Hi, an integrator who fits out insulation workshops wants a CNC hot-wire cutter for XPS foam boards, first for one customer's hall and then for similar sites. Plan on 12 a year. He builds the control cabinet and brings the PC, so everything on the machine has to reach his cabinet through one plug-in lead. Aim for a build cost of about €9,000 without the cabinet.

A load is twelve boards of 2200 x 600 x 100 mm, in two stacks of six side by side, loaded by hand. Every board gets split flat through its thickness and then cut lengthwise into six equal strips. A whole load should take no more than 15 minutes of machine time, with faces true to 1 mm. The customer also wants free profiles cut along the full length of a load, and in single blocks up to 1 m high. The deck has to line up with his roller table at 720 mm and carry 100 kg. People shove boards home, so reckon with 200 N on whatever they line up against.

It stands on an upper floor. Keep it under 350 kg without foam and within 4.1 x 2.5 m, 2.4 m high. All of it has to come in through a 1 m door and go together on site. He can give us 3 kW connected power and 48 V for the motors, and he won't accept more than 60 V DC on any bare live part. Nothing may drop when the power fails. It's a dry workshop with foam dust, one shift a day.

## Design

**What one load asks for**

A load is 2200 long, 1220 wide with a 20 mm gap between the stacks, and 600 high. At 4.2 kg a board it weighs 50 kg. Six layers need six level cuts. Six strips from each of two boards need ten upright cuts.

**Getting sixteen cuts into 15 minutes**

1. *Wire and speed.* Nickel-chromium wire of 0.45 mm has 6.85 ohm/m. At 3.2 A it gives 3.2² x 6.85 = 70 W/m. If a cut takes 7.6 kJ/m² and a fifth of the heat is lost, it moves at 70 x 0.8 / 7600 = 7.4 mm/s, about 450 mm/min. One level wire doing six layers in turn would need 6 x 2200 / 7.5 = 29 minutes, so each layer gets its own wire.

2. *Splitting.* A portal carries six level wires, 100 mm apart, along the bed. They lift together through 215 mm, so a split can lie at any height in a board down to 15 mm above the deck.

3. *Slicing.* Upright wires on the portal would have to be held under the load, and the bearers are in their way. Instead, ten lengthwise wires come down from above between two beams, one beyond each end of the load. They cut all six layers in 600 mm of travel. The deck has 6 mm gaps under them, where they end 9 mm below its surface.

4. *Free shapes.* A gantry of its own would need another set of posts and lifts. One wire between two cross slides on the same beams needs only two small motors. It sweeps 1240 mm across and 1200 mm up. The slicing wires hang 10 mm lower, so they are unhooked for this work.

5. *Heating.* The slicing wires are live over 2.62 m: 2.62 x 6.85 x 3.2 = 57 V cold, but nearly 60 V hot. The supply is capped at 58 V to stay inside the limit, which leaves about 3.1 A. These wires take at most 58 x 32 = 1.86 kW and the portal's wires 31 x 19 = 0.59 kW. With the motors, both would exceed 3 kW, so only one system is heated at a time.

**A frame that is also the track**

6. *Profile.* Welded 60 x 60 x 3 steel tube weighs 5.4 kg/m, against 2.7 for slotted 60 x 60 aluminium, and would still need tracks. The profile bolts together on site and its slots guide the wheels.

7. *Guides.* Ball rails for the bed and four posts would come to 13 m. The price aim rules them out. Acetal wheels on sealed bearings roll on the slot lips, with eccentrics to take up play. At the far end of each slicing beam the wheels are plain, so the beam can float across its post.

8. *Slicing beams.* Ten springs pull with 250 N. Taken at mid-span, the bow is 250 x 1803³ / (48 x 70,000 x 470,000) = 0.9 mm. It lies along the wires, where the springs absorb it. These two beams have the heavy section.

9. *Deck.* Twelve MDF slats, 12 mm thick, lie on six battens and bearers. Under 1100 N a slat sees about 0.6 MPa over its 515 mm span.

**Lifts that stay up**

10. *Belts.* Screws 1.5 m long on four posts would stand in foam dust and cost more than belts, which run hidden in the slots. Belts run back, so every lifting motor has a power-off brake.

| Axis | Needed | Motor at 70% |
|---|---|---|
| Portal, 2 motors | under 20 N: rolling and wire drag | 83 N |
| Portal lift | 25 N x 25.5 mm = 0.6 N m each | 1.3 N m |
| Beam lift | 78 N x 25.5 mm = 2.0 N m at the worst post | 3.1 N m |
| Cross slides, 2 motors | a few newtons | 142 N |

The brakes hold 2 N m on the portal and 6 N m on the posts. Paired motors step together without a shaft between them.

**Live wires beside a metal frame**

11. Brass rods carry the current on laminate insulators. The bars that hold the portal's springs are live too, so they ride on acrylic plates. Steel bushes take the clamping of every screw through the acrylic.

12. The lowest near board meets two laminate lips, and all boards meet a sliding ladder of 24 laminate fingers, which reach between the portal's wires. A switch confirms that the ladder is drawn back before anything lifts or lowers.

**Making twelve a year**

No piece justifies a mould or die at this volume.

- Frame, columns, posts, beams: 6063 profile, sawn, with ends tapped and key holes drilled where needed.
- Gussets, motor and carriage plates, angles: S235, laser-cut, bent where needed, mostly powder coated.
- Wheels and rollers: acetal, turned from rod.
- Axle spacers, eccentrics, bushes: free-cutting steel, turned and zinc plated.
- Insulators, fingers, lips: phenolic laminate, turned or sawn.
- Harp plates: acrylic, laser-cut.
- Slats and battens: MDF, sawn, drilled, painted.
- Bought: ten steppers, T5 and GT2 belts and pulleys, 608, 625 and 626 bearings, springs, drag chains, switches, two short ball guides for the ladder.

**Cables**

Chains follow the portal, each beam end and each cross slide. Nine leads pass the portal's chain, and four of them cross inside its beam. All circuits end in a terminal box at the right end, with one keyed socket for the integrator's lead.

**Assembly and service**

1. Slide the legs into the side rails by their end screws and tighten them through the key holes. Add end frames, lower rails and gussets, then level the bed on shims.
2. Join the bearers and table rails in the same way and lower them in as one grid. Fit battens, slats, tray and portal chain.
3. Build each column with its lift and drive, set both on the rails, clamp the belts and close the portal.
4. Fit the stops. Erect the posts, hang the beams with their slides, fit idlers, belts and motors, and close the top frame.
5. Tension the belts and set the eccentrics.
6. Fit the electrics, put up the fence, test earthing and stop circuit, string the wires and cut a trial load.

A lift belt is changed by taking off its motor. The brake goes with it, so the beam or spring bar must first rest on its lower stops. The link that joins its ends comes out below the profile.

**Check against the brief**

- Every board split and cut into six strips: met, with six level and ten upright wires. Equal strips: open, as nothing sets the upper boards or the far stack sideways. A removable side gauge must be added.
- 15 minutes: 373 s of cutting and about 210 s of rapid moves make 9.7 minutes. The cutting speed is to be tested.
- True to 1 mm: to be tested. With 50 kg on the deck, a bearer with pinned ends sags 0.8 mm at its middle, and the rails and slats add to that, so the bottom boards may miss it. Each loaded bearer needs a leg under its middle, as one has now; what rails and slats still add is to be worked out.
- Free profiles, 1 m blocks: met. The wire reaches 1200 mm above the deck. The right slide passes the ends of the boards with only 4 mm to spare, so they must lie against the fingers' line. Tall blocks come in from the far side with the portal parked, since it clears only about 810 mm.
- Deck at 720 mm: met. 100 kg: met for strength (slat 0.6 of about 20 MPa, bearer 11 of 170), though a bearer alone sags up to 1.7 mm at 1100 N.
- 200 N on the stops: the feet see about 95 MPa of 235. On the top outer finger it bends one upright by 181 x 520³ / (3 x 70,000 x 13,300) = 9 mm and loads its guide block with about 105 N m, roughly the static rating. Both need a larger size. The ladder's stiffness, its guides and the side lips are to be tested.
- Size: met by the machine alone, about 3.65 x 2.19 m and 2.15 m high. With its fence, this is still open.
- 350 kg: estimated at 250 kg without the fence, to be weighed with it.
- 1 m door: met. The longest piece is a 3.5 m rail.
- 3 kW: supply outputs reach 1.86 + 0.96 + 0.12 = 2.94 kW. Supply losses come on top and would take full outputs past 3 kW, so the real mains draw is to be measured. The motor supply must be limited from 20 to 14 A: at 90% efficiency, (1.86 + 0.67 + 0.12) / 0.9 = 2.94 kW. Whether the lifts run on that is to be tested. The PC and the extraction aren't in that sum; the integrator must say if they share the 3 kW.
- 48 V motors, one plug-in lead: met. 58 V on bare parts: met only if the integrator's supply cuts off below 60 V, which he must confirm.
- Nothing drops: met by the brakes when the mains fails. If only the motor supply sags or fails, their own 24 V holds them open, so they must close with it too.
- €9,000: not costed; parts must be priced before release.
- Foam dust, one shift a day: bearings are sealed; the life of wheels and belts is to be worked out.

Weak spots:

- There are no guards, only four stop buttons, so the machine must come with a fence whose gates open the stop circuit, and the buttons must move out onto it. Its room, weight and cost are to be worked out.
- Motors run without encoders, and a lost step on one of a pair racks its beam. Each must be checked at its home switch before every load.
- A hot wire left on the MDF deck will scorch it, so heat must go off at the bottom. One left standing in foam can start a fire, so a timer relay must cut the heat once the step pulses stop, even if the PC hangs; its delay is to be tested. A jammed axis still gets pulses, so someone must watch every cut.
- Free cuts low on the near face need the lips unscrewed.
- Hot XPS gives off styrene fumes, so the machine needs extraction.

The model below still lacks the bearer legs, the 14 A limit, the brakes' tie to the motor supply, the fence with its buttons, the relay, the side gauge, the larger uprights and guide blocks, and the extraction. I won't release it for building until all of them are in.

design.py (build123d, millimetres) builds the pieces and their assembly, and ends with product, the parts list, where each made piece names the folder of its shop programs. Part 1 of 4:

FILE: design.py
"""CNC hot-wire cutter for XPS boards: a T-slot bed, a travelling portal with six wires, and two slicing beams with ten wires and one."""

import math
from collections import defaultdict, namedtuple

from build123d import *


X, Y, Z = Vector(1, 0, 0), Vector(0, 1, 0), Vector(0, 0, 1)
BOTH, SIDES = (-1, 1), {-1: "Near", 1: "Far"}
ON_BASE, HANGING = (Align.CENTER, Align.CENTER, Align.MIN), (Align.CENTER, Align.CENTER, Align.MAX)

# T-slot profile, 30 series, slot 8, cores for M8
CELL = 30
HALF = CELL / 2
EDGE_R = 2
SLOT_W, SLOT_LIP, SLOT_ROOM, SLOT_DEPTH = 8.2, 2.2, 16.5, 9
SLOT_FLOOR, SLOT_WALL = 9, 3
CORE_D, CORE_THREAD, CORE_DEPTH = 6.8, 8, 18
CORNER_VOID, CORNER_VOID_AT = 3.6, 11.6
VOID_ARM, HEAVY_WALL = 9.5, 6
KEY_HOLE, CABLE_HOLE, TRUNK_HOLE, GROMMET_WALL = 6.5, 9, 19, 0.9
NUT_L, NUT_W, NUT_T, NUT_NECK, NUT_LEAF = 16, 12, 4, 1.5, 0.4

# Sheet and holes
ANGLE_T, GUSSET_T, PLATE_T, CARRIAGE_T, ACRYLIC_T = 3, 4, 6, 10, 10
PLATE_R, WASHER_T, SMALL_WASHER_T, WIDE_WASHER_T = 6, 1.6, 0.8, 1.2
CLEAR = {3: 3.4, 4: 4.5, 5: 5.5, 6: 6.6, 8: 8.5}
PITCH = {3: 0.5, 4: 0.7, 5: 0.8, 6: 1, 8: 1.25}
NUT_FLATS, NUT_H = {3: 5.5, 4: 7, 5: 8, 6: 10, 8: 13}, {3: 2.4, 4: 3.2, 5: 4.7, 6: 5.2, 8: 6.8}  # ISO 4032, ISO 7040
END_PLAY = 0.5  # at each end of a member that goes in between two others
ANGLE_REACH = 38

# Bed
END_X, SIDE_Y, BED_H = 1750, 920, 720
RAIL_Y, RAIL_Z, LEG_H = SIDE_Y - CELL, BED_H - CELL, BED_H - 2 * CELL
LEG_PITCH = 860
LEG_X = (-LEG_PITCH, 0, LEG_PITCH)
CORNER_X = END_X - CELL
INNER_X, INNER_Y = CORNER_X - CELL, RAIL_Y - CELL
LOW_Z, TIE_Z = 360, 303
MIDDLE_LEG_Y, STRUT_Y = -80, {-1: (-520, 520), 1: (-520, 520, -700)}
GUSSET_ARM, GUSSET_EDGE, GUSSET_SWEEP = 120, 12, 70
GUSSET_SCREW = GUSSET_ARM - GUSSET_EDGE
FOOT_GUSSET_HOLES = [p for s in BOTH for p in ((-GUSSET_SCREW, s * HALF), (s * HALF, -GUSSET_SCREW))]
T_GUSSET_HOLES = FOOT_GUSSET_HOLES + [(GUSSET_SCREW, s * HALF) for s in BOTH]
TOP_GUSSET_HOLES = FOOT_GUSSET_HOLES + [(0, s * HALF) for s in BOTH]

# Table and load
TABLE_Y = 630
BEARER_X = [-1110] + [-820 + 515 * k for k in range(5)]
MIDDLE_LEG_X = BEARER_X[2]
BATTEN_W, BATTEN_T, BATTEN_SCREW_Y = 60, 18, 500
BATTEN_L = 2 * (TABLE_Y - 1)
WOOD_SCREW, WOOD_PILOT, WOOD_PILOT_DEPTH, SUNK_HEAD = (3, 25), 2, 14, 13.44
RELIEF_D, RELIEF_Z = 25, 711  # in the table rails, for the slicing rods at the bottom of their stroke

# Stepped brackets on the near table rail; each holds a switch that sees the portal pass
BRACKET_X, BRACKET_L, BRACKET_W, BRACKET_FOOT, BRACKET_STEP = (-1220, -800, 1160), 110, 54, 38, 20
BRACKET_HOLES, BRACKET_EYE = [(24, s * HALF) for s in BOTH], 78
SENSOR_D, SENSOR_PITCH, SENSOR_L, SENSOR_REACH, SENSOR_NUT = 8, 1, 26, 13.5, 4
FOAM_X, FOAM_L, FOAM_W, FOAM_T, FOAM_GAP, LAYERS, KERF = -815, 2200, 600, 100, 20, 6, 0.7
STRIPS = 6
WIRE_Y = [FOAM_GAP / 2 + FOAM_W / STRIPS * k for k in range(1, STRIPS)]  # each side of the middle: six equal strips from a board
SLAT_X0, SLAT_X1, SLAT_T, SLAT_GAP = -1140, FOAM_X + FOAM_L, 12, 6
SLAT_EDGES = [0, *WIRE_Y, TABLE_Y]  # a gap lies under each slicing wire
SLAT_WIDTHS = [b - a - SLAT_GAP for a, b in zip(SLAT_EDGES, SLAT_EDGES[1:])]
SLAT_Y = [s * (a + b) / 2 for s in BOTH for a, b in zip(SLAT_EDGES, SLAT_EDGES[1:])]
SLAT_KINDS = 2 * ["Middle slat", *["Slat"] * (STRIPS - 2), "Edge slat"]

# Loading stops
SIDE_STOP_X, SIDE_STOP_L, TONGUE_W = (-405, 555), 150, 60
LIP, LIP_HOLES, LIP_HEAD = (95, 20, 8), [(s * 20, 0) for s in BOTH], 6.72
LIP_REACH = TABLE_Y + CELL + HALF - FOAM_W - FOAM_GAP / 2
LIP_Y = LIP[1] / 2 - LIP_REACH
FRONT_STOP_X, STOP_RANGE = 1638, (-126, 0)
UPRIGHT, UPRIGHT_H, UPRIGHT_Y = 20, 580, 555
RUNG_SLOT, RUNG_LIP, RUNG_ROOM, RUNG_HUB, RUNG_CORE = 6.2, 1.8, 11, 8, 4.2  # T-slot profile 20 x 20, slot 6, core for M5
RUNG_L, RUNG_THREAD, RUNG_DEPTH = 2 * UPRIGHT_Y - UPRIGHT, 5, 12
RUNG_Z = [70 + FOAM_T * k for k in range(LAYERS)]
RUNG_HOLES = range(RUNG_Z[0], UPRIGHT_H, 20)  # for boards of other thicknesses
FINGER_D, FINGER_Y = 20, [s * y for s in BOTH for y in (160, 450)]  # two for each board
FINGER_L = FRONT_STOP_X + STOP_RANGE[0] - UPRIGHT / 2 - FOAM_X - FOAM_L
STOP_GUIDE_Y, STOP_GUIDE_L, FOOT_T, LEVER_THREAD = 592, 184, 5, 12
GUIDE_W, GUIDE_H, GUIDE_PITCH, GUIDE_END, GUIDE_SINK = 15, 12.5, 60, 32, 5.3  # rail EGR15U
BLOCK_W, BLOCK_L, BLOCK_H, BLOCK_HOLES, BLOCK_THREAD = 34, 57, 24, 26, 6  # block EGH15CA

# Wheels and rollers. An axle has a bearing in a seat with a shoulder and a circlip DIN 472, and a spacer or eccentric with a bore, a nose, a foot, a pilot and a throw
BEARING_608, BEARING_625, BEARING_626 = (8, 22, 7), (5, 16, 5), (6, 19, 6)
Axle = namedtuple("Axle", "number bearing seat shoulder clip bore nose nose_l foot pilot throw")
M8_AXLE = Axle(608, BEARING_608, 21.92, 18.5, 23, 8.2, 12, 7, 16, 12, 0.75)
M5_AXLE = Axle(625, BEARING_625, 15.93, 13.5, 16.8, 5.2, 8, 5, 14, 10, 0.75)
CLIP_T, CLIP_GROOVE = 1, 1.1
Wheel = namedtuple("Wheel", "d width rib axle")
WHEEL, SMALL_WHEEL, RIB_W, RIB_TIP = Wheel(38, 18, 42, M8_AXLE), Wheel(22, 12, 25, M5_AXLE), 7.9, 6.5
ROLLER_D, ROLLER_W, ROLLER_RIM, ROLLER_TRACK = 30, 15, 34, 11
WHEEL_PRELOAD = 0.03  # of the tread on its track
WHEEL_R, SMALL_WHEEL_R = (wheel.d / 2 - WHEEL_PRELOAD for wheel in (WHEEL, SMALL_WHEEL))
WHEEL_U, SMALL_WHEEL_U = CELL + WHEEL_R, CELL + SMALL_WHEEL_R
PLATE_GAP = 8.5  # between a post or column and its carriage plate
CARRIAGE_V = -CELL - PLATE_GAP
PILOT_FIT, PILOT_L = 0.05, 5.5
LEAD_IN, EDGE_BREAK = 0.4, 0.25  # pieces too large to tumble have their cut edges broken by hand

# Steel bushes, bonded into the acrylic with epoxy, take the squeeze of every screw through it
Bush = namedtuple("Bush", "d bore flange")
AXLE_BUSH, ECCENTRIC_BUSH, SCREW_BUSH = Bush(15, M5_AXLE.bore, 18), Bush(15, M5_AXLE.pilot + 0.1, 18), Bush(10, CLEAR[6], 16)
BAR_BUSH, BAR_WASHER = SCREW_BUSH._replace(flange=28), (25, 6.4, 1.5)  # they shut the acrylic in where the wires pull and twist the harp bar
BUSH_FLANGE, BOND_PLAY = 2, 0.2
BUSH_L = ACRYLIC_T + BUSH_FLANGE

# Steppers: NEMA 17, 23 and 34 faces; the lifting ones end in a power-off brake
Motor = namedtuple("Motor", "side length flange pitch hole pilot shaft reach screw key", defaults=(0,))
NEMA17 = Motor(42, 60, 8, 31, 3, 22, 5, 20, 3)
NEMA23 = Motor(57, 76, 5, 47.14, 5, 38.1, 8, 25, 4)
NEMA23_BRAKE = NEMA23._replace(length=110)
NEMA34 = Motor(86, 110, 10, 69.6, 6.5, 73, 14, 32, 6, 5)
SHAFT_FLAT, KEY_RISE, PILOT_PLAY = 0.5, 2, 0.3
PLUG, PLUG_KEY, PLUG_WALL, PLUG_SEAT, PLUG_BACK = (14, 10, 14), 2.5, 2, 6, 12
PLUG_REACH = PLUG_WALL + PLUG[2]

# Pulleys and belts; a belt is drawn as its back, without teeth
Pulley = namedtuple("Pulley", "teeth pitch d rim track width hub_d hub_l belt_w belt_t offset screw")
T5 = Pulley(32, 5, 50.1, 54, 12, 15, 38, 6, 10, 1, PLATE_T + HALF, (4, 8))
X_PULLEY = T5._replace(teeth=40, d=62.85, rim=68, hub_d=40)
GT2 = Pulley(20, 2, 12.2, 16, 7, 9, 16, 6.5, 6, 0.8, 15.5, (3, 5))
BELT_BACK = T5.d / 2 + T5.belt_t
GRIP_L, GRIP_T, GRIP_STUD, GRIP_STUDS = 80, 3, 10, [(s * 5, 0) for s in BOTH]  # six teeth of each belt end
DOG_T, DOG_H, DOG_L, DOG_SCREW, DOG_THREAD = 10, 30, 59, 9, 11
DOG_U, DOG_REACH = BELT_BACK + PLATE_T + DOG_T / 2, HALF - CARRIAGE_V
LINK_W, LINK_DROP = 7, (GRIP_L - DOG_H) / 2

# Portal (X) and its harps (V); u runs along the bed from a column's centre, v outward
PORTAL_X, X_RANGE = -175, (-1460, 1740)
COLUMN_Y, COLUMN_Z0, COLUMN_Z1 = 780, 605, 1620
PORTAL_BEAM_Z = COLUMN_Z1 - CELL
LEAD_Z, LAMP_LEAD_Z = 1535, PORTAL_BEAM_Z - CELL - 7
KNEE_HOLES, KNEE_SCREWS = [(v, s * HALF) for v in (-65, -43) for s in BOTH], [(-HALF, s * HALF) for s in BOTH]
KNEE_BOLTS = [(0, s * HALF) for s in BOTH]  # right through the column, whose outer slots hold the belt
X_PLATE_U, X_PLATE_Z = (-40, 110), (625, 744)
X_FLAG_U, X_FLAG_Z = -90, 648  # the tail that passes the home switch
X_PLATE_HOLES = [(s * HALF, z) for s in BOTH for z in (680, 728)]
X_MOTOR, X_ARCH_R, X_EAR_R = (66, 738), 44, 12
X_BELT_Z = LEG_H - GUSSET_T
X_ROLLERS = [(X_MOTOR[0] + s * 18, X_BELT_Z + ROLLER_D / 2) for s in BOTH]
X_TOP_WHEELS = [(u, BED_H + WHEEL_R) for u in (-85, 112)]
X_LOW_WHEELS = [(u, LEG_H - WHEEL_R) for u in (-HALF, 85)]
X_BELT_V, TAKE_UP, JACK_L = CELL + T5.offset, 12, 25
CLAMP_X = END_X + TAKE_UP / 2 + 2 * GUSSET_T
JAW, JAW_X = (30, 26, 6), INNER_X + 11
JAW_HOLES = [(s * 8, t * 9) for s in BOTH for t in BOTH]
JAW_TEETH, TOOTH = 6, (2.65, 1.2, 70)  # T5: root, height, flank angle
V_RANGE, V_MOTOR_Z, V_IDLER_Z = (-35, 180), 545, 1668
V_MOTOR_HOLES = [(s * HALF, z) for s in BOTH for z in (75, 105)]
V_WINDOW, V_FLANGE_W = (31, 55), 104
V_SPACERS = [(s * 42, t * 18) for s in BOTH for t in BOTH]
CHAIN_SHELF, V_PLATE_U, V_PLATE_Z = (-18, -61), (-88, 12, 62), (-90, -52)
HARP_PLATE_W, HARP_PLATE_H, HARP_PLATE_Z, HARP_WHEEL = 124, 116, (865, 1314), 38
HARP_SCREWS = [(0, s * 30) for s in BOTH]
HARP_BUSHES = {"Axle bush": [(SMALL_WHEEL_U, s * HARP_WHEEL) for s in BOTH], "Eccentric bush": [(-SMALL_WHEEL_U, s * HARP_WHEEL - M5_AXLE.throw) for s in BOTH],
               "Screw bush": [(DOG_U, s * DOG_SCREW) for s in BOTH], "Bar bush": HARP_SCREWS}
HARP_Z0, HARP_Z1 = HARP_PLATE_Z[0] - HARP_PLATE_H / 2, HARP_PLATE_Z[1] + HARP_PLATE_H / 2
STRIP_V = CARRIAGE_V - BUSH_L - PLATE_T
HARP_V = STRIP_V - HALF
HARP_BAR_Z0, JUMPER_Z = 755, HARP_Z1 - 9
Anchor = namedtuple("Anchor", "d length sunk")
HARP_ANCHOR, ROD_ANCHOR = Anchor(6, 20, 7), Anchor(4, 16, 4)
ANCHOR_FLAT, ANCHOR_T, ANCHOR_HOLE, ANCHOR_EYE = 6, 2, 3, 3.2
FLAG, FLAG_U, FLAG_Z, FLAG_HOLES = (25, 24), -20, 789, [(0, s * 6) for s in BOTH]
HARP_ROD_U, HARP_ROD_Z, HARP_ROD_L, HARP_CLAMP_Z = -95, 763, 727, (822, 1086, 1345)
HARP_WIRE_Z = [BED_H + FOAM_T * (k + 0.5) for k in range(LAYERS)]
LAMP_Y, LAMP_L, LAMP_W, LAMP_H = -50, 1040, 22, 26

# Posts, top frame and slicing beams (Z); u runs away from the load from a post's centre, v outward
POST_X = {-1: -1240, 1: 1420}
POST_Y, POST_Z0 = SIDE_Y + CELL, 580
POST_Z1, Z_IDLER_Z = 2090, 2122
Z_RANGE, Z_MOTOR_Z = (-1000, 200), 525
Z_MOTOR_HOLES = [(s * HALF, z) for s in BOTH for z in (72, 104)]
TOP_Z, TOP_BEAM_U, TOP_RAIL_Y = 1953, -105, 545  # the stroke of the wires ends just under the top beams
HEAD_HOLES = [(s * HALF, z) for s in BOTH for z in (-95, 110)] + [(-GUSSET_SCREW, s * HALF) for s in BOTH]
BEAM_U, BEAM_Z = 25, 1770
BEAM_Y = POST_Y + CARRIAGE_V - CARRIAGE_T
Z_WHEELS, Z_DOG, Z_PLATE_W, Z_PLATE_Z, Z_NOTCH = (0, 85), 45, 128, (-26, 100), 75
Z_EAR_U, Z_EAR_Z, Z_EAR_NECK, BEAM_BOX = 90, (54, 114), 92, (141, 65)
ROD_D, ROD_Y0, ROD_L, ROD_CLAMP_Y = 10, 10, 686, (22, 347, 672)
ROD_BORE = 10.1
INSULATOR_D, INSULATOR_L, INSULATOR_EYE, INSULATOR_THREAD, STUD_IN_SLOT = 18, 42, 24, 14, 7
HOLDER_D, HOLDER_W, WIRE_D = 19, 10, 0.45
HOOK_POST, HOOK_WIRE, HOOK_R, HOOK_DROP, HOOK_THREAD = (10, 8), 3, 3.5, 8, 5
ROD_H, HOOK_H = -2 * CELL - INSULATOR_EYE, -2 * CELL - HOOK_POST[1] - HOOK_DROP

# Tension springs: wire, outside, free and fitted length between the eyes; the coils are drawn as a tube
Spring = namedtuple("Spring", "wire d free fitted")
HARP_SPRING = Spring(0.9, 7, 38, 56)
SLICING_SPRING = Spring(1.1, 9, 62, 97)
SINGLE_SPRING = Spring(1, 9, 40, 70)  # ends short of the deck and the top beam
EYE_D, EYE_PLAY = 4.2, 0.1
WIRE_WRAP, SPRING_U = (ROD_D + WIRE_D) / 2, -HALF - (HARP_ANCHOR.length - HARP_ANCHOR.sunk - ANCHOR_FLAT / 2) - ANCHOR_EYE
SPRING_SLANT = math.asin(WIRE_WRAP / (SPRING_U - HARP_ROD_U))
SPRING_WAY = Vector(-math.cos(SPRING_SLANT), math.sin(SPRING_SLANT))
HOLDER_HEAD = HOLDER_D / 2 + NUT_H[4] + SLICING_SPRING.wire
WIRE_DROP = HOLDER_HEAD - SLICING_SPRING.wire / 2
SLICING_WIRE_H, ANCHOR_REACH = ROD_H - WIRE_WRAP, HOLDER_D / 2 + ROD_ANCHOR.length - ROD_ANCHOR.sunk - ANCHOR_FLAT / 2
ANCHOR_TILT = math.asin(WIRE_WRAP / ANCHOR_REACH)  # keeps a slicing wire level
ANCHOR_WAY = Vector(-math.cos(ANCHOR_TILT), 0, -math.sin(ANCHOR_TILT))
SLICING_SPRING_W = HALF + ANCHOR_WAY.X * ANCHOR_REACH - ANCHOR_EYE
HARP_FEED_Z, ROD_FEED_Y = HARP_CLAMP_Z[-1] + 16, ROD_CLAMP_Y[-1] + 16

# Cross slides (Y); w runs away from the load from a beam's centre, h up from its top
SLIDE_Y, Y_RANGE = 265, (-940, 300)  # the wire runs 10 past each side of the load
SLIDE_H, SLIDE_W, SLIDE_ENDS, SLIDE_NECK = 17, (-56, 58), (-153, 92), -24
SLIDE_TOP = SLIDE_H + PLATE_T
Y_WHEELS, Y_SET_WHEEL = [(-SMALL_WHEEL_U, s * 78) for s in BOTH], (SMALL_WHEEL_U, 0)
Y_MOTOR, WIRE_ARM = (31, -115), (-44, 55)
ARM_BLOCK, ARM_BLOCK_HOLES, ARM_BLOCK_THREAD = (20, 136, 25), [(0, -50), (0, 30)], 12
ARM_D, ARM_L, ARM_THREAD, ARM_BORE, ARM_HOLE, ARM_TOP = 8, 98, 14, 8.1, 14, SLIDE_TOP + 2.5  # on the lower Z stops the wire lies on the deck
KNOB, KNOB_COLLAR, KNOB_THREAD = (18, 9), (8, 2), 10
SINGLE_WIRE_H = ARM_TOP - ARM_L - 2 * NUT_H[4] - SINGLE_SPRING.wire / 2
SPOOL_Y, SPOOL_D, SPOOL_RIM, SPOOL_H = 885, 18, 21, 13
Y_BELT_H = SLIDE_TOP - GT2.offset
Y_ROLLERS = [(HALF - SPOOL_D / 2 + BEARING_626[1] / 2, Y_MOTOR[1] + s * 26) for s in BOTH]

# Drag chains. Their links roll from one run into the other; the fixed run is drawn rigid, and the bend and the other run ride rigidly with their carriage
Chain = namedtuple("Chain", "width height wall pitch bar screw")
X_CHAIN, Z_CHAIN, Y_CHAIN = Chain(44, 24, 3, 44, 16, 6), Chain(21, 18, 3, 24, 12, 6), Chain(12, 12, 1.5, 20, 10, 3)
X_CHAIN_Y, X_CHAIN_X, X_CHAIN_R = 706, 1518, 75
Z_CHAIN_U, Z_CHAIN_V, Z_CHAIN_Z, LUG = 96, (-20, 1), (1440, 1866), 12
Z_CHAIN_R = {-1: 38, 1: 75}  # the far ones hang wider; all hang plumb
Z_HANGING_U = {sy: Z_CHAIN_U + 2 * r for sy, r in Z_CHAIN_R.items()}
Y_CHAIN_W, Y_CHAIN_Y, Y_CHAIN_END, Y_CHAIN_R, CHAIN_RISER = 53, -115, -93, 30, 4
Y_CHAIN_ARCH = 50  # its lead holds the loop open to this radius; it closes as the slide comes near
TRACK_T, TRACK_Y = 3, (-850, -40)  # an angle 30 x 30 behind the beam
TRACK_SCREWS = [(CELL, sum(TRACK_Y) / 2 + 385 * k, -CELL - HALF) for k in (-1, 0, 1)]
Y_CHAIN_RISE = 2 * Y_CHAIN_R
Y_CHAIN_H = SLIDE_H - CHAIN_RISER - Y_CHAIN.height / 2 - Y_CHAIN_RISE
TRACK_H = Y_CHAIN_H - Y_CHAIN.height / 2
Z_FIXED_LUG = Z_CHAIN_U - (Z_CHAIN.height + LUG) / 2, Z_CHAIN_Z[0] + LUG / 2
Z_MOVING_LUGS = {sy: (u + (Z_CHAIN.height + LUG) / 2, Z_CHAIN_Z[1] + LUG / 2) for sy, u in Z_HANGING_U.items()}

# A loop starts at its fixed end, with x toward the bend and y across it: links up to the bend, its radius, the points on the way back,
# and the side of the moving end's tongue (none: both ends have a cross lug)
Loop = namedtuple("Loop", "chain links r way tongue")
X_LOOP_END = X_CHAIN_X - PORTAL_X - CHAIN_SHELF[0] + CELL
X_LOOP = Loop(X_CHAIN, 57, X_CHAIN_R, [(X_LOOP_END + 260, 2 * X_CHAIN_R + 10), (X_LOOP_END, 2 * X_CHAIN_R)], -1)
Z_LOOPS = {sy: Loop(Z_CHAIN, 5, r, [(Z_CHAIN_Z[0] - Z_CHAIN_Z[1], 2 * r)], None) for sy, r in Z_CHAIN_R.items()}
Y_LOOP = Loop(Y_CHAIN, 9, Y_CHAIN_ARCH, [(85, 88), (-65, Y_CHAIN_RISE + 9), (Y_CHAIN_Y - SLIDE_Y - Y_CHAIN_END, Y_CHAIN_RISE)], 1)
ANCHOR_HOLES = [(HALF, s * 11) for s in BOTH]
TRAY_L, TRAY_W, TRAY_H, TRAY_T, TRAY_SLOT = 1710, 70, 35, 1, (22, 7, 50)
TRAY_Z = TIE_Z + CELL
WAY_L, WAY_X, WAY_ANGLE_Y = 1490, END_X + ANGLE_REACH, (-600, 0, 600)
X_CHAIN_SEAT = Vector(X_CHAIN_X, X_CHAIN_Y, TRAY_Z + TRAY_T + X_CHAIN.height / 2), -X, Z
Z_CHAIN_SEAT = Vector(Z_CHAIN_U, sum(Z_CHAIN_V) / 2, Z_CHAIN_Z[0]), -Z, X
Y_CHAIN_SEAT = Vector(Y_CHAIN_W, Y_CHAIN_Y, Y_CHAIN_H), -Y, Z

# Buffers and electrics
BUFFER, TALL_BUFFER, SLIDE_BUFFER = (20, 15), (15, 25), (30, 15, 8)
STOP_D, STOP_BORE, STOP_L, SLEEVE_L = 14, 7, 18, 16
SWITCH, SWITCH_HOLES, SWITCH_GAP = (28, 12, 7), [(s * 9, 0) for s in BOTH], 1.5
SWITCH_RISER, V_SWITCH_Z, OVERRUN = 18, 750, 18
JUNCTION, BUTTON_BOX, LUG_SPAN = (60, 50, 48), (68, 68, 53), 40
LUG_HOLES = [(s * LUG_SPAN, 0) for s in BOTH]
CABINET, CABINET_Y, CABINET_WALL = (320, 180, 80), 250, 4
CABINET_HOLES = [(s * 110, CABINET[1] / 2 - CELL + t * HALF) for s in BOTH for t in BOTH]
LID_HOLES = [(s * (CABINET[0] / 2 - 9), t * (CABINET[1] / 2 - 9)) for s in BOTH for t in BOTH]
TERMINALS, TERMINAL_SCREW = (266, 46, 62), 138
LANES, LANE, ENTRY_D, NEAR_LEADS, FAR_LEADS = 7, 8, 12, 24, 13
ENTRIES = [(7 * (k - 18), 12 + LANE * (2 * k % LANES)) for k in range(NEAR_LEADS + FAR_LEADS)]  # each over its lane of the cable way
SOCKET, SOCKET_HOLES = (140, 44, 28), [(s * 65, t * 16) for s in BOTH for t in BOTH]  # bulkhead housing, size 24 B
SIDE_BUTTON_X, END_BUTTON_Y, BUTTON_Z = {-1: -1535, 1: 200}, 720, RAIL_Z - HALF
BEACON_U, EARTH_Y = -220, 60
X_SWITCH_X = HALF - CORNER_X
Z_SWITCH_Z = BEAM_Z + Z_NOTCH + Z_RANGE[1] - OVERRUN
Y_SWITCH_Y = SLIDE_Y + SLIDE_ENDS[0] + Y_RANGE[0] - SWITCH_GAP - SWITCH[0] / 2

# Angles: leg a lies along x, leg b stands along z; a hole is (from the corner, across, diameter), a slot in leg a has its travel after these
Angle = namedtuple("Angle", "t width a b holes_a holes_b end_r slots", defaults=((),))
CORNER_ANGLE = Angle(ANGLE_T, 60, 55, 28, [(ANGLE_REACH, s * HALF, CLEAR[6]) for s in BOTH], [(HALF, s * HALF, CLEAR[6]) for s in BOTH], PLATE_R)
POST_ANGLE = CORNER_ANGLE._replace(t=GUSSET_T, a=80, holes_a=[(a, s * HALF, CLEAR[6]) for a in (24, 66) for s in BOTH])
STOP_ANGLE = Angle(ANGLE_T, 60, 28, 28, [(18, s * HALF, CLEAR[6]) for s in BOTH], [(HALF, s * HALF, CLEAR[8]) for s in BOTH], PLATE_R)
FOOT_Y, SHELF_X, SHELF_Z = UPRIGHT_Y + UPRIGHT / 2, FRONT_STOP_X + sum(STOP_RANGE) / 2, BED_H - BLOCK_H
FOOT_HOLES = [(STOP_GUIDE_Y - FOOT_Y + s * BLOCK_HOLES / 2, t * BLOCK_HOLES / 2, CLEAR[4]) for s in BOTH for t in BOTH]
STOP_FOOT = Angle(FOOT_T, 36, TABLE_Y + CELL - FOOT_Y, 62, FOOT_HOLES + [(TABLE_Y + HALF - FOOT_Y, 0, CLEAR[6])], [(z, 0, CLEAR[6]) for z in (20, 50)], PLATE_R)
SHELF_THREADS = [(TABLE_Y - STOP_GUIDE_Y, k * GUIDE_PITCH, 4) for k in (-1, 0, 1)]
SHELF_BUFFERS = [(TABLE_Y - STOP_GUIDE_Y, s * (STOP_GUIDE_L + SLIDE_BUFFER[1]) / 2, 6) for s in BOTH]
STOP_SHELF = Angle(GUSSET_T, 220, 55, 34, SHELF_THREADS + SHELF_BUFFERS, [(SHELF_Z - RAIL_Z + HALF, k * 3 * CELL, CLEAR[6]) for k in (-1, 0, 1)], PLATE_R)
STOP_SWITCH_X = FRONT_STOP_X + STOP_FOOT.width / 2 + SWITCH_GAP + SWITCH[0] / 2
BELT_CLAMP = Angle(GUSSET_T, 40, CLAMP_X - JAW_X + JAW[0] / 2, 44, [(CLAMP_X - JAW_X + x, y, 4) for x, y in JAW_HOLES], [(RAIL_Z - X_BELT_Z, 0, 6)], PLATE_R,
                   [(CLAMP_X - END_X + HALF, s * 11, CLEAR[6], TAKE_UP) for s in BOTH])
IDLER_BRACKET = Angle(GUSSET_T, 56, CELL, 74, [(HALF, s * HALF, CLEAR[8]) for s in BOTH], [(V_IDLER_Z - COLUMN_Z1, 0, CLEAR[8])], 26)

# Lengths of profile: cells across x and y, length, tapped ends, cross holes (start, way, diameter, depth), heavy section
Member = namedtuple("Member", "cells length tapped holes heavy", defaults=((), (), False))


def key_holes(way, cells, offsets, heights):
    """Holes from slot floor to slot floor, through which a hex key reaches the end screws of another member."""
    floor = cells * HALF - SLOT_DEPTH
    return [(-way * floor + (X + Y - way) * o + Z * z, way, KEY_HOLE, 2 * floor) for o in offsets for z in heights]


PAIR = (-HALF, HALF)
RAIL_ENDS = [END_X + s * CORNER_X + o for s in BOTH for o in PAIR]
TABLE_HALF = INNER_X - END_PLAY
STRUT_SCREWS = [INNER_Y + y + o for y in STRUT_Y[1] for o in PAIR]
RELIEFS = [(Vector(RELIEF_Z - RAIL_Z, -HALF, TABLE_HALF + x + s * (BEAM_U + HALF)), Y, RELIEF_D, CELL) for s, x in POST_X.items()]
POST_SPAN = POST_X[1] - POST_X[-1]
COLUMN_WAYS = [(Y * s * CELL + Z * (PORTAL_BEAM_Z - COLUMN_Z0), Y * -s, TRUNK_HOLE, CELL) for s in BOTH]  # in line with the hollow of the beam
COLUMN_WAYS += [(-Y * CELL + Z * (LAMP_LEAD_Z - COLUMN_Z0), Y, CABLE_HOLE, 4)]
COLUMN_WAYS += [(X * s * CELL + Z * (z - COLUMN_Z0), X * -s, d, 4) for s in BOTH for z, d in [(LEAD_Z, CABLE_HOLE)] + [(PORTAL_BEAM_Z + o, CLEAR[6]) for _, o in KNEE_BOLTS]]
MEMBERS = {
    "X rail": Member((2, 2), 2 * END_X, (), key_holes(Y, 2, [HALF], [END_X + x + o for x in LEG_X for o in PAIR]) + key_holes(Y, 2, PAIR, RAIL_ENDS) + key_holes(X, 2, PAIR, RAIL_ENDS)),
    "Leg": Member((2, 1), LEG_H, (1,)),
    "Corner leg": Member((2, 2), LEG_H, (1,), key_holes(Y, 2, [HALF], [TIE_Z + o for o in PAIR])),
    "Table leg": Member((2, 2), LEG_H, (1,)),
    "Lower rail": Member((2, 1), LEG_PITCH - 2 * (CELL + END_PLAY)),
    "End beam": Member((2, 2), 2 * INNER_Y, (0, 1), key_holes(Y, 2, [HALF], STRUT_SCREWS) + key_holes(Y, 2, [-HALF], [INNER_Y + MIDDLE_LEG_Y + o for o in PAIR])),
    "End tie": Member((2, 1), 2 * INNER_Y, (0, 1), key_holes(X, 2, [0], STRUT_SCREWS)),
    "End strut": Member((2, 1), LEG_H - TIE_Z - CELL, (0, 1)),
    "Table rail": Member((2, 1), 2 * TABLE_HALF, (), key_holes(Y, 1, [-HALF], [TABLE_HALF + x + o for x in BEARER_X for o in PAIR]) + key_holes(X, 2, [0], [TABLE_HALF + o for o in PAIR]) + RELIEFS),
    "Bearer": Member((2, 1), 2 * TABLE_Y, (0, 1), key_holes(Y, 1, PAIR, [TABLE_Y + MIDDLE_LEG_Y])),
    "Side stop": Member((2, 1), SIDE_STOP_L, (0, 1)),
    "Column": Member((2, 2), COLUMN_Z1 - COLUMN_Z0, (1,), COLUMN_WAYS),
    "Portal beam": Member((2, 2), 2 * (COLUMN_Y - CELL - END_PLAY)),
    "Harp bar": Member((1, 1), HARP_Z1 - HARP_BAR_Z0, (), key_holes(X, 1, [0], [z - k * HALF - HARP_BAR_Z0 for z in HARP_CLAMP_Z for k in range(3)])),
    "Post": Member((2, 2), POST_Z1 - POST_Z0),
    "Slicing beam": Member((2, 2), 2 * BEAM_Y, (0, 1), key_holes(Y, 2, [HALF], [BEAM_Y + s * y for s in BOTH for y in ROD_CLAMP_Y]), heavy=True),
    "Top side rail": Member((2, 1), POST_SPAN - 2 * (CELL + END_PLAY)),
    "Top beam": Member((2, 1), 2 * (POST_Y - END_PLAY)),
    "Top inner rail": Member((2, 1), POST_SPAN + 2 * (TOP_BEAM_U - HALF - END_PLAY)),
}

# Spacers, from a plate to the inner ring of a bearing or to what they carry
WHEEL_REACH, HARP_REACH = (HALF + PLATE_GAP - bearing[2] / 2 for bearing in (BEARING_608, BEARING_625))
SLIDE_REACH = HALF + SLIDE_H - BEARING_625[2] / 2
IDLER_REACH = HALF - BEARING_608[2] / 2
X_WHEEL_V = RAIL_Y - HALF - COLUMN_Y
X_WHEEL_REACH = X_WHEEL_V - CELL - PLATE_T - BEARING_608[2] / 2
ROLLER_REACH, ROLLER_SPACER_D, ROLLER_BORE = SLIDE_H - Y_BELT_H - BEARING_626[2] / 2, 9.5, 6.2
TUBE_D, TUBE_WALL = 12, 2.5
ROD_SPACER_D, ROD_SPACER_L, STUD_L = 14, -HARP_ROD_U - HALF - INSULATOR_EYE, 25
MOTOR_SPACER_L = CELL + HALF - T5.offset
CHAIN_SPACER_L, ANCHOR_SPACER_L = Z_CHAIN_V[0] - CARRIAGE_V, CELL - Z_CHAIN_V[1]


# ---------------------------------------------------------------- profiles


def cores(cells):
    """The centres of a section's cells."""
    return [(CELL * i - HALF * (cells[0] - 1), CELL * j - HALF * (cells[1] - 1)) for i in range(cells[0]) for j in range(cells[1])]


def four_quarters(points):
    """A closed outline from its first quarter."""
    top = points + [(-x, y) for x, y in points[::-1]]
    return top + [(x, -y) for x, y in top[::-1]]


def slot_section(cells, heavy):
    """The section 30 x 30, 60 x 30 or 60 x 60."""
    lip, floor, arm = HALF - SLOT_LIP, HALF - SLOT_DEPTH, VOID_ARM / 2
    flank = [(floor, -SLOT_FLOOR / 2), (lip - SLOT_WALL, -SLOT_ROOM / 2), (lip, -SLOT_ROOM / 2), (lip, -SLOT_W / 2), (HALF, -SLOT_W / 2)]
    rise = HALF * (cells[1] - 1)
    void = [(SLOT_DEPTH, rise + SLOT_FLOOR / 2), (arm, rise + SLOT_FLOOR / 2 + SLOT_DEPTH - arm), (arm, rise + (HALF - HEAVY_WALL if heavy else lip))]
    if rise:
        void = [(y, x) for x, y in void[::-1]] + [(SLOT_DEPTH + 3, SLOT_DEPTH), (SLOT_DEPTH, SLOT_DEPTH + 3)] + void
    with BuildSketch() as section:
        RectangleRounded(cells[0] * CELL, cells[1] * CELL, EDGE_R)
        with Locations([Location((x, y), turn) for x, y in cores(cells) for turn, out in ((0, x), (90, y), (180, -x), (270, -y)) if out >= 0]):
            Polygon(*flank, *[(x, -y) for x, y in flank[::-1]], align=None, mode=Mode.SUBTRACT)
        with Locations(cores(cells)):
            Circle(CORE_D / 2, mode=Mode.SUBTRACT)
        if not heavy:
            with GridLocations(*(2 * CORNER_VOID_AT + CELL * (n - 1) for n in cells), 2, 2):
                Rectangle(CORNER_VOID, CORNER_VOID, mode=Mode.SUBTRACT)
        if cells[0] > 1:
            Polygon(*four_quarters(void), align=None, mode=Mode.SUBTRACT)
    return section.sketch


def rims(piece):
    """The edges of the lowest and the highest face."""
    faces = piece.faces().sort_by(Axis.Z)
    return faces[0].edges() + faces[-1].edges()


def profile(name):
    """A sawn length along z, with its tapped cores and cross holes."""
    cells, length, tapped, holes, heavy = MEMBERS[name]
    with BuildPart() as member:
        extrude(slot_section(cells, heavy), length, dir=Z)
        chamfer(rims(member), EDGE_BREAK)
        for end in tapped:
            with Locations([(x, y, end * length) for x, y in cores(cells)]):
                Cylinder(CORE_THREAD / 2, 2 * CORE_DEPTH, mode=Mode.SUBTRACT)
        for size in {hole[2:] for hole in holes}:
            with Locations([Plane(start + way * depth / 2, z_dir=way) for start, way, d, depth in holes if (d, depth) == size]):
                Cylinder(size[0] / 2, size[1] + 1, mode=Mode.SUBTRACT)
    return member.part


def make_x_rail():
    return profile("X rail")


def make_leg():
    return profile("Leg")


def make_corner_leg():
    return profile("Corner leg")


def make_table_leg():
    return profile("Table leg")


def make_lower_rail():
    return profile("Lower rail")


def make_end_beam():
    return profile("End beam")


def make_end_tie():
    return profile("End tie")


def make_end_strut():
    return profile("End strut")


def make_table_rail():
    """The mouths of its two reliefs are broken on both faces."""
    with BuildPart() as rail:
        add(profile("Table rail"))
        for start, way, d, depth in RELIEFS:
            with Locations(Plane(start, z_dir=way), Plane(start + way * depth, z_dir=-way)):
                Cone(d / 2 + EDGE_BREAK, d / 2 - EDGE_BREAK, 2 * EDGE_BREAK, align=ON_BASE, mode=Mode.SUBTRACT)
    return rail.part


def make_bearer():
    return profile("Bearer")


def make_side_stop():
    return profile("Side stop")


def make_column():
    return profile("Column")


def make_portal_beam():
    return profile("Portal beam")


def make_harp_bar():
    return profile("Harp bar")


def make_post():
    return profile("Post")


def make_slicing_beam():
    return profile("Slicing beam")


def make_top_side_rail():
    return profile("Top side rail")


def make_top_beam():
    return profile("Top beam")


def make_top_inner_rail():
    return profile("Top inner rail")


# ---------------------------------------------------------------- plates


def plate(outline, thickness, *patterns, broken=False):
    """A flat piece about its middle plane; each pattern is a diameter and its centres."""
    with BuildPart() as flat:
        extrude(outline, thickness / 2, both=True)
        if broken:
            chamfer(rims(flat), EDGE_BREAK)
        for d, centres in patterns:
            with Locations(centres):
                Hole(d / 2)
    return flat.part


def rounded(*corners, r=PLATE_R):
    """An outline through these corners, all rounded."""
    with BuildSketch() as outline:
        Polygon(*corners, align=None)
        fillet(outline.vertices(), r)
    return outline.sketch


def oblong(x0, x1, y0, y1, r=PLATE_R):
    return rounded((x0, y0), (x1, y0), (x1, y1), (x0, y1), r=r)


def square(centre, pitch):
    """Four holes on a square."""
    return [(centre[0] + s * pitch / 2, centre[1] + t * pitch / 2) for s in BOTH for t in BOTH]


def motor_seat(motor, centre=(0, 0)):
    """The pilot and the tapped holes of a NEMA face."""
    return (motor.pilot + PILOT_PLAY, [centre]), (motor.screw, square(centre, motor.pitch))


def gusset(right, top=CELL):
    """Arms one profile wide to the left, downward, and as far as right and top, with swept corners between them."""
    with BuildSketch() as outline:
        with Locations((-GUSSET_ARM, 0)):
            Rectangle(GUSSET_ARM + right, 2 * CELL, align=(Align.MIN, Align.CENTER))
        with Locations((0, -GUSSET_ARM)):
            Rectangle(2 * CELL, GUSSET_ARM + top, align=(Align.CENTER, Align.MIN))
        hollows = [(-CELL, -CELL)] + [(CELL, -CELL)] * (right > CELL) + [(-CELL, CELL)] * (top > CELL)
        fillet([v for v in outline.vertices() if (round(v.X), round(v.Y)) not in hollows], PLATE_R)
        fillet([v for v in outline.vertices() if (round(v.X), round(v.Y)) in hollows], GUSSET_SWEEP)
    return outline.sketch


def make_t_gusset():
    return plate(gusset(GUSSET_ARM), GUSSET_T, (CLEAR[6], T_GUSSET_HOLES))


def make_foot_gusset():
    return plate(gusset(CELL), GUSSET_T, (CLEAR[6], FOOT_GUSSET_HOLES))


def make_top_gusset():
    return plate(gusset(CELL), GUSSET_T, (CLEAR[6], TOP_GUSSET_HOLES))


def make_head_plate():
    """Joins a post to the top frame and carries its idler."""
    idler = Z_IDLER_Z - TOP_Z
    return plate(gusset(CELL, idler + CELL), PLATE_T, (CLEAR[6], HEAD_HOLES), (M8_AXLE.bore, [(0, idler)]), broken=True)


def make_stop_tongue():
    """Reaches from a side stop over the table rail, and carries the lip. It is of laminate too, so the two stops can't short the single wire through the frame."""
    with BuildPart() as tongue:
        with Locations((0, HALF)):
            Box(TONGUE_W, LIP_REACH + HALF - 2, GUSSET_T, align=(Align.CENTER, Align.MAX, Align.MIN))
        with Locations(LIP_HOLES):
            Hole(CLEAR[6] / 2)
        with Locations([Plane((x, LIP_Y, 0), z_dir=-Z) for x, _ in LIP_HOLES]):
            CounterSinkHole(CLEAR[3] / 2, LIP_HEAD / 2, counter_sink_angle=90)
    return tongue.part


def make_stop_lip():
    """The raised edge that the lowest board is pushed against. It is of laminate, as the wires pass close by."""
    with BuildPart() as lip:
        Box(*LIP, align=ON_BASE)
        with Locations(LIP_HOLES):
            Hole(3 / 2)
    return lip.part


def make_knee_plate():
    """Joins a column to the portal's beam."""
    outline = rounded((-78, -CELL), (-20, -CELL), (CELL, -45), (CELL, CELL), (-78, CELL))
    return plate(outline, GUSSET_T, (CLEAR[6], KNEE_HOLES + KNEE_SCREWS + KNEE_BOLTS))


def make_x_carriage_plate():
    """An arch round the pulley, and a short ear for each top wheel."""
    root = sum(X_PLATE_U) / 2, X_PLATE_Z[1] - X_EAR_R - 4
    with BuildSketch() as outline:
        add(oblong(*X_PLATE_U, *X_PLATE_Z))
        add(oblong(X_FLAG_U, 0, X_PLATE_Z[0], X_FLAG_Z))
        for wheel in X_TOP_WHEELS:
            SlotCenterPoint((Vector(root) + Vector(wheel)) / 2, wheel, 2 * X_EAR_R)
        with Locations(X_MOTOR):
            Circle(X_ARCH_R)
    pilots = [(u - M8_AXLE.throw, z) for u, z in X_TOP_WHEELS]
    return plate(outline.sketch, PLATE_T, (CLEAR[6], X_PLATE_HOLES), (M8_AXLE.pilot, pilots), (M8_AXLE.bore, X_LOW_WHEELS + X_ROLLERS), *motor_seat(NEMA23, X_MOTOR))


def make_v_motor_plate():
    """Slides down the column's slots to tension the belt. Motor and cables pass through its window; its foot carries the chain's shelf."""
    (half, head), side, top = V_WINDOW, V_FLANGE_W / 2, V_MOTOR_HOLES[-1][1] + HALF
    (left, step, right), (foot, heel) = V_PLATE_U, V_PLATE_Z
    with BuildSketch() as outline:
        add(rounded((left, heel), (left + CELL, foot), (step, foot), (step, heel), (right - HALF, heel), (right, -CELL), (side, head), (CELL, head + HALF), (CELL, top),
                    (-CELL, top), (-CELL, head + HALF), (left, head)))
        add(oblong(-half, half, -half, head), mode=Mode.SUBTRACT)
    tapped = [(CHAIN_SHELF[0] + o, CHAIN_SHELF[1] - HALF) for o in PAIR]
    return plate(outline.sketch, PLATE_T, (CLEAR[6], V_MOTOR_HOLES), (6, tapped + V_SPACERS))


def make_v_motor_flange():
    return plate(oblong(-V_FLANGE_W / 2, V_FLANGE_W / 2, -CELL, CELL), GUSSET_T, (CLEAR[6], V_SPACERS), *motor_seat(NEMA23))


def make_z_motor_plate():
    """Slides down the post's slots to tension the belt."""
    side, top = NEMA34.side / 2 + 7, Z_MOTOR_HOLES[-1][1] + HALF
    outline = rounded((-side, -side), (side, -side), (side, side), (CELL, side), (CELL, top), (-CELL, top), (-CELL, side), (-side, side))
    return plate(outline, PLATE_T, (CLEAR[6], Z_MOTOR_HOLES), *motor_seat(NEMA34))


def make_harp_plate():
    """Clear acrylic: it insulates the live harp from its column."""
    outline = oblong(-HARP_PLATE_W / 2, HARP_PLATE_W / 2, -HARP_PLATE_H / 2, HARP_PLATE_H / 2, r=18)
    fixed, pilots, dog_screws, bar_screws = HARP_BUSHES.values()
    return plate(outline, ACRYLIC_T, (AXLE_BUSH.d + BOND_PLAY, fixed + pilots), (SCREW_BUSH.d + BOND_PLAY, bar_screws + dog_screws))


def make_anchor_strip():
    """Seats the harp bar on its wheel plates, clear of their axles, and carries the home flag."""
    left, (low, high) = FLAG_U - FLAG[0] / 2, (FLAG_Z + s * (FLAG[1] / 2 + 2) for s in BOTH)
    outline = rounded((left, low), (0, low), (0, HARP_Z0), (HALF, HARP_Z0), (HALF, HARP_Z1), (-HALF, HARP_Z1), (-HALF, high), (left, high))
    return plate(outline, PLATE_T, (CLEAR[6], [(u, z + o) for z in HARP_PLATE_Z for u, o in HARP_SCREWS]), (CLEAR[4], [(FLAG_U, FLAG_Z + z) for _, z in FLAG_HOLES]), broken=True)


def z_carriage_plate(lug_u, lug_z, broken=False):
    """The notch meets the upper stop; the ear carries the junction box and the lug of the drag chain."""
    side, (foot, top), inner, outer, (low, high) = Z_PLATE_W / 2, Z_PLATE_Z, Z_EAR_U, lug_u + LUG, Z_EAR_Z
    outline = rounded((-side, foot), (side, foot), (side, Z_EAR_NECK), (inner, Z_EAR_NECK), (inner, low), (outer, low), (outer, high),
                      (CELL, high), (CELL, Z_NOTCH), (-CELL, Z_NOTCH), (-CELL, top), (-side, top))
    ear = [(lug_u, lug_z - BEAM_Z)] + [(BEAM_BOX[0] + u, BEAM_BOX[1]) for u, _ in LUG_HOLES]
    return plate(outline, CARRIAGE_T, (8, [(WHEEL_U, z) for z in Z_WHEELS]), (M8_AXLE.pilot, [(-WHEEL_U, z - M8_AXLE.throw) for z in Z_WHEELS]),
                 (CLEAR[8], square((BEAM_U, 0), CELL)), (CLEAR[4], [(DOG_U, Z_DOG + s * DOG_SCREW) for s in BOTH]), (6, ear), broken=broken)


def make_z_carriage_plate():
    return z_carriage_plate(*Z_MOVING_LUGS[-1])


def make_far_z_carriage_plate():
    return z_carriage_plate(*Z_MOVING_LUGS[1], broken=True)


def make_belt_link():
    """Runs in the mouth of a slot. The grip clamps both ends of a lift belt against it, and the dog is screwed to it from outside."""
    return plate(oblong(-GRIP_L / 2, GRIP_L / 2, -LINK_W / 2, LINK_W / 2, r=2), PLATE_T, (CLEAR[3], GRIP_STUDS), (4, [(LINK_DROP + s * DOG_SCREW, 0) for s in BOTH]))


def make_chain_anchor():
    return plate(rounded((4, -22), (CELL, -22), (Z_FIXED_LUG[0] + 10, -10), (Z_FIXED_LUG[0] + 10, 10), (CELL, 22), (4, 22)), PLATE_T, (CLEAR[6], ANCHOR_HOLES), (6, [(Z_FIXED_LUG[0], 0)]))


def make_slide_plate():
    """Straddles the beam on three wheels; its tail carries the motor. The live arm passes through it with air all round."""
    (inner, outer), (tail, nose), (w, y) = SLIDE_W, SLIDE_ENDS, Y_SET_WHEEL
    outline = rounded((inner, -nose), (SLIDE_NECK, -nose), (SLIDE_NECK, tail), (outer, tail), (outer, y + HALF), (CELL, nose), (inner, nose))
    return plate(outline, PLATE_T, (NEMA17.pilot + PILOT_PLAY, [Y_MOTOR]), (CLEAR[3], square(Y_MOTOR, NEMA17.pitch)), (6, Y_ROLLERS),
                 (5, Y_WHEELS), (M5_AXLE.pilot, [(w, y - M5_AXLE.throw)]), (ARM_HOLE, [WIRE_ARM]), (CLEAR[4], [(WIRE_ARM[0], y) for _, y in ARM_BLOCK_HOLES]),
                 (3, [(Y_CHAIN_W, Y_CHAIN_END - x) for x, _ in chain_screws()]))

def angle(size):
    """One right-angle bend, with an inside radius of one thickness."""
    t = size.t
    with BuildPart() as bent:
        with BuildSketch(Plane.XZ) as side:
            Polygon((0, 0), (size.a, 0), (size.a, t), (t, t), (t, size.b), (0, size.b), align=None)
            fillet(side.vertices().sort_by_distance((t, t, 0))[0], t)
            fillet(side.vertices().sort_by_distance((0, 0, 0))[0], 2 * t)
        extrude(amount=size.width / 2, both=True)
        fillet(bent.edges().filter_by(Axis.Z).group_by(Axis.X)[-1], PLATE_R)
        fillet(bent.edges().filter_by(Axis.X).group_by(Axis.Z)[-1], size.end_r)
        for along, across, d in size.holes_a:
            with Locations((along, across, t)):
                Hole(d / 2, t)
        for along, across, d in size.holes_b:
            with Locations(Plane((t, across, along), z_dir=X)):
                Hole(d / 2, t)
        for along, across, d, travel in size.slots:
            with BuildSketch(), Locations((along, across)):
                SlotCenterToCenter(travel, d)
            extrude(amount=t, mode=Mode.SUBTRACT)
    return bent.part


def make_corner_angle():
    return angle(CORNER_ANGLE)


def make_post_angle():
    return angle(POST_ANGLE)


def make_stop_angle():
    return angle(STOP_ANGLE)


def make_stop_foot():
    """The cones of two countersunk screws leave its upright no play to lean in."""
    with BuildPart() as foot:
        add(angle(STOP_FOOT))
        with Locations([Plane((FOOT_T, y, z), z_dir=X) for z, y, _ in STOP_FOOT.holes_b]):
            CounterSinkHole(CLEAR[6] / 2, SUNK_HEAD / 2, counter_sink_angle=90)
    return foot.part


def make_stop_shelf():
    return angle(STOP_SHELF)


def make_belt_clamp():
    """Slides under an end beam. The jack screw in its upstand tensions the X belt to 40 N, which the motor's shaft bears; the screws in its slots then lock it."""
    return angle(BELT_CLAMP)


def make_idler_bracket():
    return angle(IDLER_BRACKET)


def make_rail_bracket():
    """Two opposite bends set its face off the rail, with room behind it for the switch's nut and lead."""
    t, web, step = ANGLE_T, BRACKET_FOOT, BRACKET_STEP
    with BuildPart() as bracket:
        with BuildSketch(Plane.XZ) as side:
            Polygon((0, 0), (web, 0), (web, step), (BRACKET_L, step), (BRACKET_L, step + t), (web - t, step + t), (web - t, t), (0, t), align=None)
            for x, z, r in ((web - t, t, t), (web, step, t), (web, 0, 2 * t), (web - t, step + t, 2 * t)):
                fillet(side.vertices().sort_by_distance((x, z, 0))[0], r)
        extrude(amount=BRACKET_W / 2, both=True)
        corners = bracket.edges().filter_by(Axis.Z).group_by(Axis.X)
        fillet(corners[0] + corners[-1], t)
        with Locations(BRACKET_HOLES):
            Hole(CLEAR[6] / 2)
        with Locations((BRACKET_EYE, 0)):
            Hole(CLEAR[SENSOR_D] / 2)
    return bracket.part


# ---------------------------------------------------------------- turned pieces


def half_section(*points):
    """The (radius, z) outline of a piece that is turned about z."""
    with BuildSketch(Plane.XZ) as section:
        Polygon(*points, align=None)
    return section.sketch


def turned(*points):
    with BuildPart() as round_piece:
        revolve(half_section(*points), Axis.Z)
    return round_piece.part


def bearing_seat(width, size=M8_AXLE):
    """The bore of a wheel, from its open side past the circlip's groove down to the shoulder."""
    floor, seat, clip, shoulder = -size.bearing[2] / 2, size.seat / 2, size.clip / 2, size.shoulder / 2
    groove = [(seat, CLIP_GROOVE - floor), (clip, CLIP_GROOVE - floor), (clip, -floor), (seat, -floor)]
    return [(seat + LEAD_IN, width / 2), (seat, width / 2 - 1), *groove, (seat, floor), (shoulder, floor), (shoulder, -width / 2)]


def mirrored(flank):
    return flank + [(r, -z) for r, z in flank[::-1]]


def ribbed_wheel(size):
    """The tread rolls on the lips of a slot, and the rib runs between them."""
    return turned(*mirrored([(size.d / 2, -size.width / 2), (size.d / 2, -RIB_W / 2), (size.rib / 2, -RIB_TIP / 2)]), *bearing_seat(size.width, size.axle))


def make_wheel():
    return ribbed_wheel(WHEEL)


def make_small_wheel():
    return ribbed_wheel(SMALL_WHEEL)


def make_plain_wheel():
    """Without a rib, for the far end of a slicing beam, which floats across its post."""
    return turned(*mirrored([(WHEEL.d / 2, -WHEEL.width / 2)]), *bearing_seat(WHEEL.width))


def make_belt_roller():
    flank = [(ROLLER_RIM / 2, -ROLLER_W / 2), (ROLLER_RIM / 2, -ROLLER_TRACK / 2), (ROLLER_D / 2, -ROLLER_TRACK / 2)]
    return turned(*mirrored(flank), *bearing_seat(ROLLER_W))


def sleeve(d, bore, length, edge=0):
    with BuildPart() as bush:
        with BuildSketch():
            Circle(d / 2)
            Circle(bore / 2, mode=Mode.SUBTRACT)
        extrude(amount=length)
        if edge:
            chamfer(bush.edges().filter_by(GeomType.CIRCLE).group_by(SortBy.RADIUS)[-1], edge)
    return bush.part


def make_idler_spacer():
    return sleeve(M8_AXLE.nose, M8_AXLE.bore, IDLER_REACH, LEAD_IN)


def make_roller_spacer():
    return sleeve(ROLLER_SPACER_D, ROLLER_BORE, ROLLER_REACH, LEAD_IN)


def standoff(reach, size):
    """A broad foot on the plate, and a nose that touches only the inner ring."""
    neck = reach - size.nose_l
    return turned((size.bore / 2, 0), (size.foot / 2, 0), (size.foot / 2, neck), (size.nose / 2, neck), (size.nose / 2, reach), (size.bore / 2, reach))


def make_wheel_spacer():
    return standoff(WHEEL_REACH, M8_AXLE)


def make_wheel_standoff():
    return standoff(X_WHEEL_REACH, M8_AXLE)


def make_harp_spacer():
    return standoff(HARP_REACH, M5_AXLE)


def make_slide_spacer():
    return standoff(SLIDE_REACH, M5_AXLE)


def eccentric(reach, size):
    """A spanner turns it in the plate until its wheel runs without play; the axle's nut then locks it."""
    with BuildPart() as bush:
        with BuildSketch():
            RegularPolygon(size.foot / 2, 6, major_radius=False)
        extrude(amount=reach - size.nose_l)
        Cylinder(size.nose / 2, reach, align=ON_BASE)
        Cylinder((size.pilot - PILOT_FIT) / 2, PILOT_L, align=HANGING)
        chamfer(bush.edges().sort_by(Axis.Z)[0], LEAD_IN)
        with Locations((size.throw, 0)):
            Hole(size.bore / 2)
    return bush.part


def make_eccentric():
    return eccentric(WHEEL_REACH, M8_AXLE)


def make_long_eccentric():
    return eccentric(X_WHEEL_REACH, M8_AXLE)


def make_harp_eccentric():
    return eccentric(HARP_REACH, M5_AXLE)


def make_slide_eccentric():
    return eccentric(SLIDE_REACH, M5_AXLE)


def flanged_bush(size):
    bore, body, rim = size.bore / 2, size.d / 2, size.flange / 2
    return turned((bore, -BUSH_FLANGE), (rim, -BUSH_FLANGE), (rim, 0), (body, 0), (body, ACRYLIC_T - LEAD_IN), (body - LEAD_IN, ACRYLIC_T), (bore, ACRYLIC_T))


def make_axle_bush():
    return flanged_bush(AXLE_BUSH)


def make_eccentric_bush():
    return flanged_bush(ECCENTRIC_BUSH)


def make_screw_bush():
    return flanged_bush(SCREW_BUSH)


def make_bar_bush():
    return flanged_bush(BAR_BUSH)


def make_belt_spool():
    low, high = (Y_BELT_H + s * GT2.track / 2 for s in BOTH)
    bore, rim = CLEAR[6] / 2, SPOOL_RIM / 2
    return turned((bore, 0), (rim, 0), (rim, low), (SPOOL_D / 2, low), (SPOOL_D / 2, high), (rim, high), (rim, SPOOL_H), (bore, SPOOL_H))


def make_insulator():
    """A screw or stud goes into its foot; a set screw in its tip holds the rod."""
    with BuildPart() as post:
        Cylinder(INSULATOR_D / 2, INSULATOR_L, align=ON_BASE)
        chamfer(post.edges().filter_by(GeomType.CIRCLE), LEAD_IN)
        Cylinder(6 / 2, INSULATOR_THREAD, align=ON_BASE, mode=Mode.SUBTRACT)
        with Locations(Plane((0, 0, INSULATOR_EYE), z_dir=X)):
            Hole(ROD_BORE / 2)
        with Locations((0, 0, INSULATOR_L)):
            Hole(6 / 2, INSULATOR_L - INSULATOR_EYE)
    return post.part


def make_wire_holder():
    """A set screw locks it anywhere on the rod; a second screw takes the wire's loop, a spring's eye or a lead's lug."""
    with BuildPart() as collar:
        Cylinder(HOLDER_D / 2, HOLDER_W)
        chamfer(collar.edges().filter_by(GeomType.CIRCLE), LEAD_IN)
        Hole(ROD_BORE / 2)
        with Locations([Plane(way * HOLDER_D / 2, z_dir=way) for way in (X, Y)]):
            Hole(4 / 2, HOLDER_D / 2)
    return collar.part


# ---------------------------------------------------------------- sawn pieces


def make_belt_dog():
    """Stands on a carriage plate between the wheels and reaches to the belt link. Its wide holes let the link find the middle of its slot."""
    with BuildPart() as dog:
        Box(DOG_T, DOG_H, DOG_L, align=ON_BASE)
        with Locations([Plane((0, s * DOG_SCREW, DOG_REACH), z_dir=X) for s in BOTH]):
            Hole(CLEAR[5] / 2)
        with Locations([Plane((0, s * DOG_SCREW, 0), z_dir=-Z) for s in BOTH]):
            Hole(4 / 2, DOG_THREAD)
    return dog.part


def track_threads():
    """For the chain's fixed end, at both ends of the track, so that it fits either beam."""
    return [(Y_CHAIN_W, y) for x, _ in chain_screws() for y in (Y_CHAIN_Y - x, sum(TRACK_Y) - Y_CHAIN_Y + x)]


def make_chain_track():
    """The Y chain lies on it."""
    foot, length = TRACK_H - TRACK_T, TRACK_Y[1] - TRACK_Y[0]
    with BuildPart() as track:
        with Locations((CELL, TRACK_Y[0], foot)):
            Box(CELL, length, CELL, align=Align.MIN)
        with Locations((CELL + TRACK_T, TRACK_Y[0], TRACK_H)):
            Box(CELL, length, CELL, align=Align.MIN, mode=Mode.SUBTRACT)
        with Locations([Plane(p, z_dir=X) for p in TRACK_SCREWS]):
            Hole(CLEAR[6] / 2)
        with Locations(track_threads()):
            Hole(3 / 2)
    return track.part


def make_chain_riser():
    """Holds the moving end of the Y chain under the slide, clear of the motor's screws."""
    with BuildPart() as riser:
        Box(2 * CELL, Y_CHAIN.width, CHAIN_RISER, align=(Align.MAX, Align.CENTER, Align.MIN))
        with Locations(chain_screws()):
            Hole(CLEAR[3] / 2)
    return riser.part


def make_terminal_block():
    """Insulating laminate under a cross slide; a set screw in its end holds the live arm."""
    with BuildPart() as block:
        Box(*ARM_BLOCK, align=HANGING)
        with Locations((0, WIRE_ARM[1])):
            Hole(ARM_BORE / 2)
        with Locations(ARM_BLOCK_HOLES):
            Hole(4 / 2, ARM_BLOCK_THREAD)
        with Locations(Plane((0, ARM_BLOCK[1] / 2, -ARM_BLOCK[2] / 2), z_dir=Y)):
            Hole(4 / 2, ARM_BLOCK[1] / 2 - WIRE_ARM[1])
    return block.part
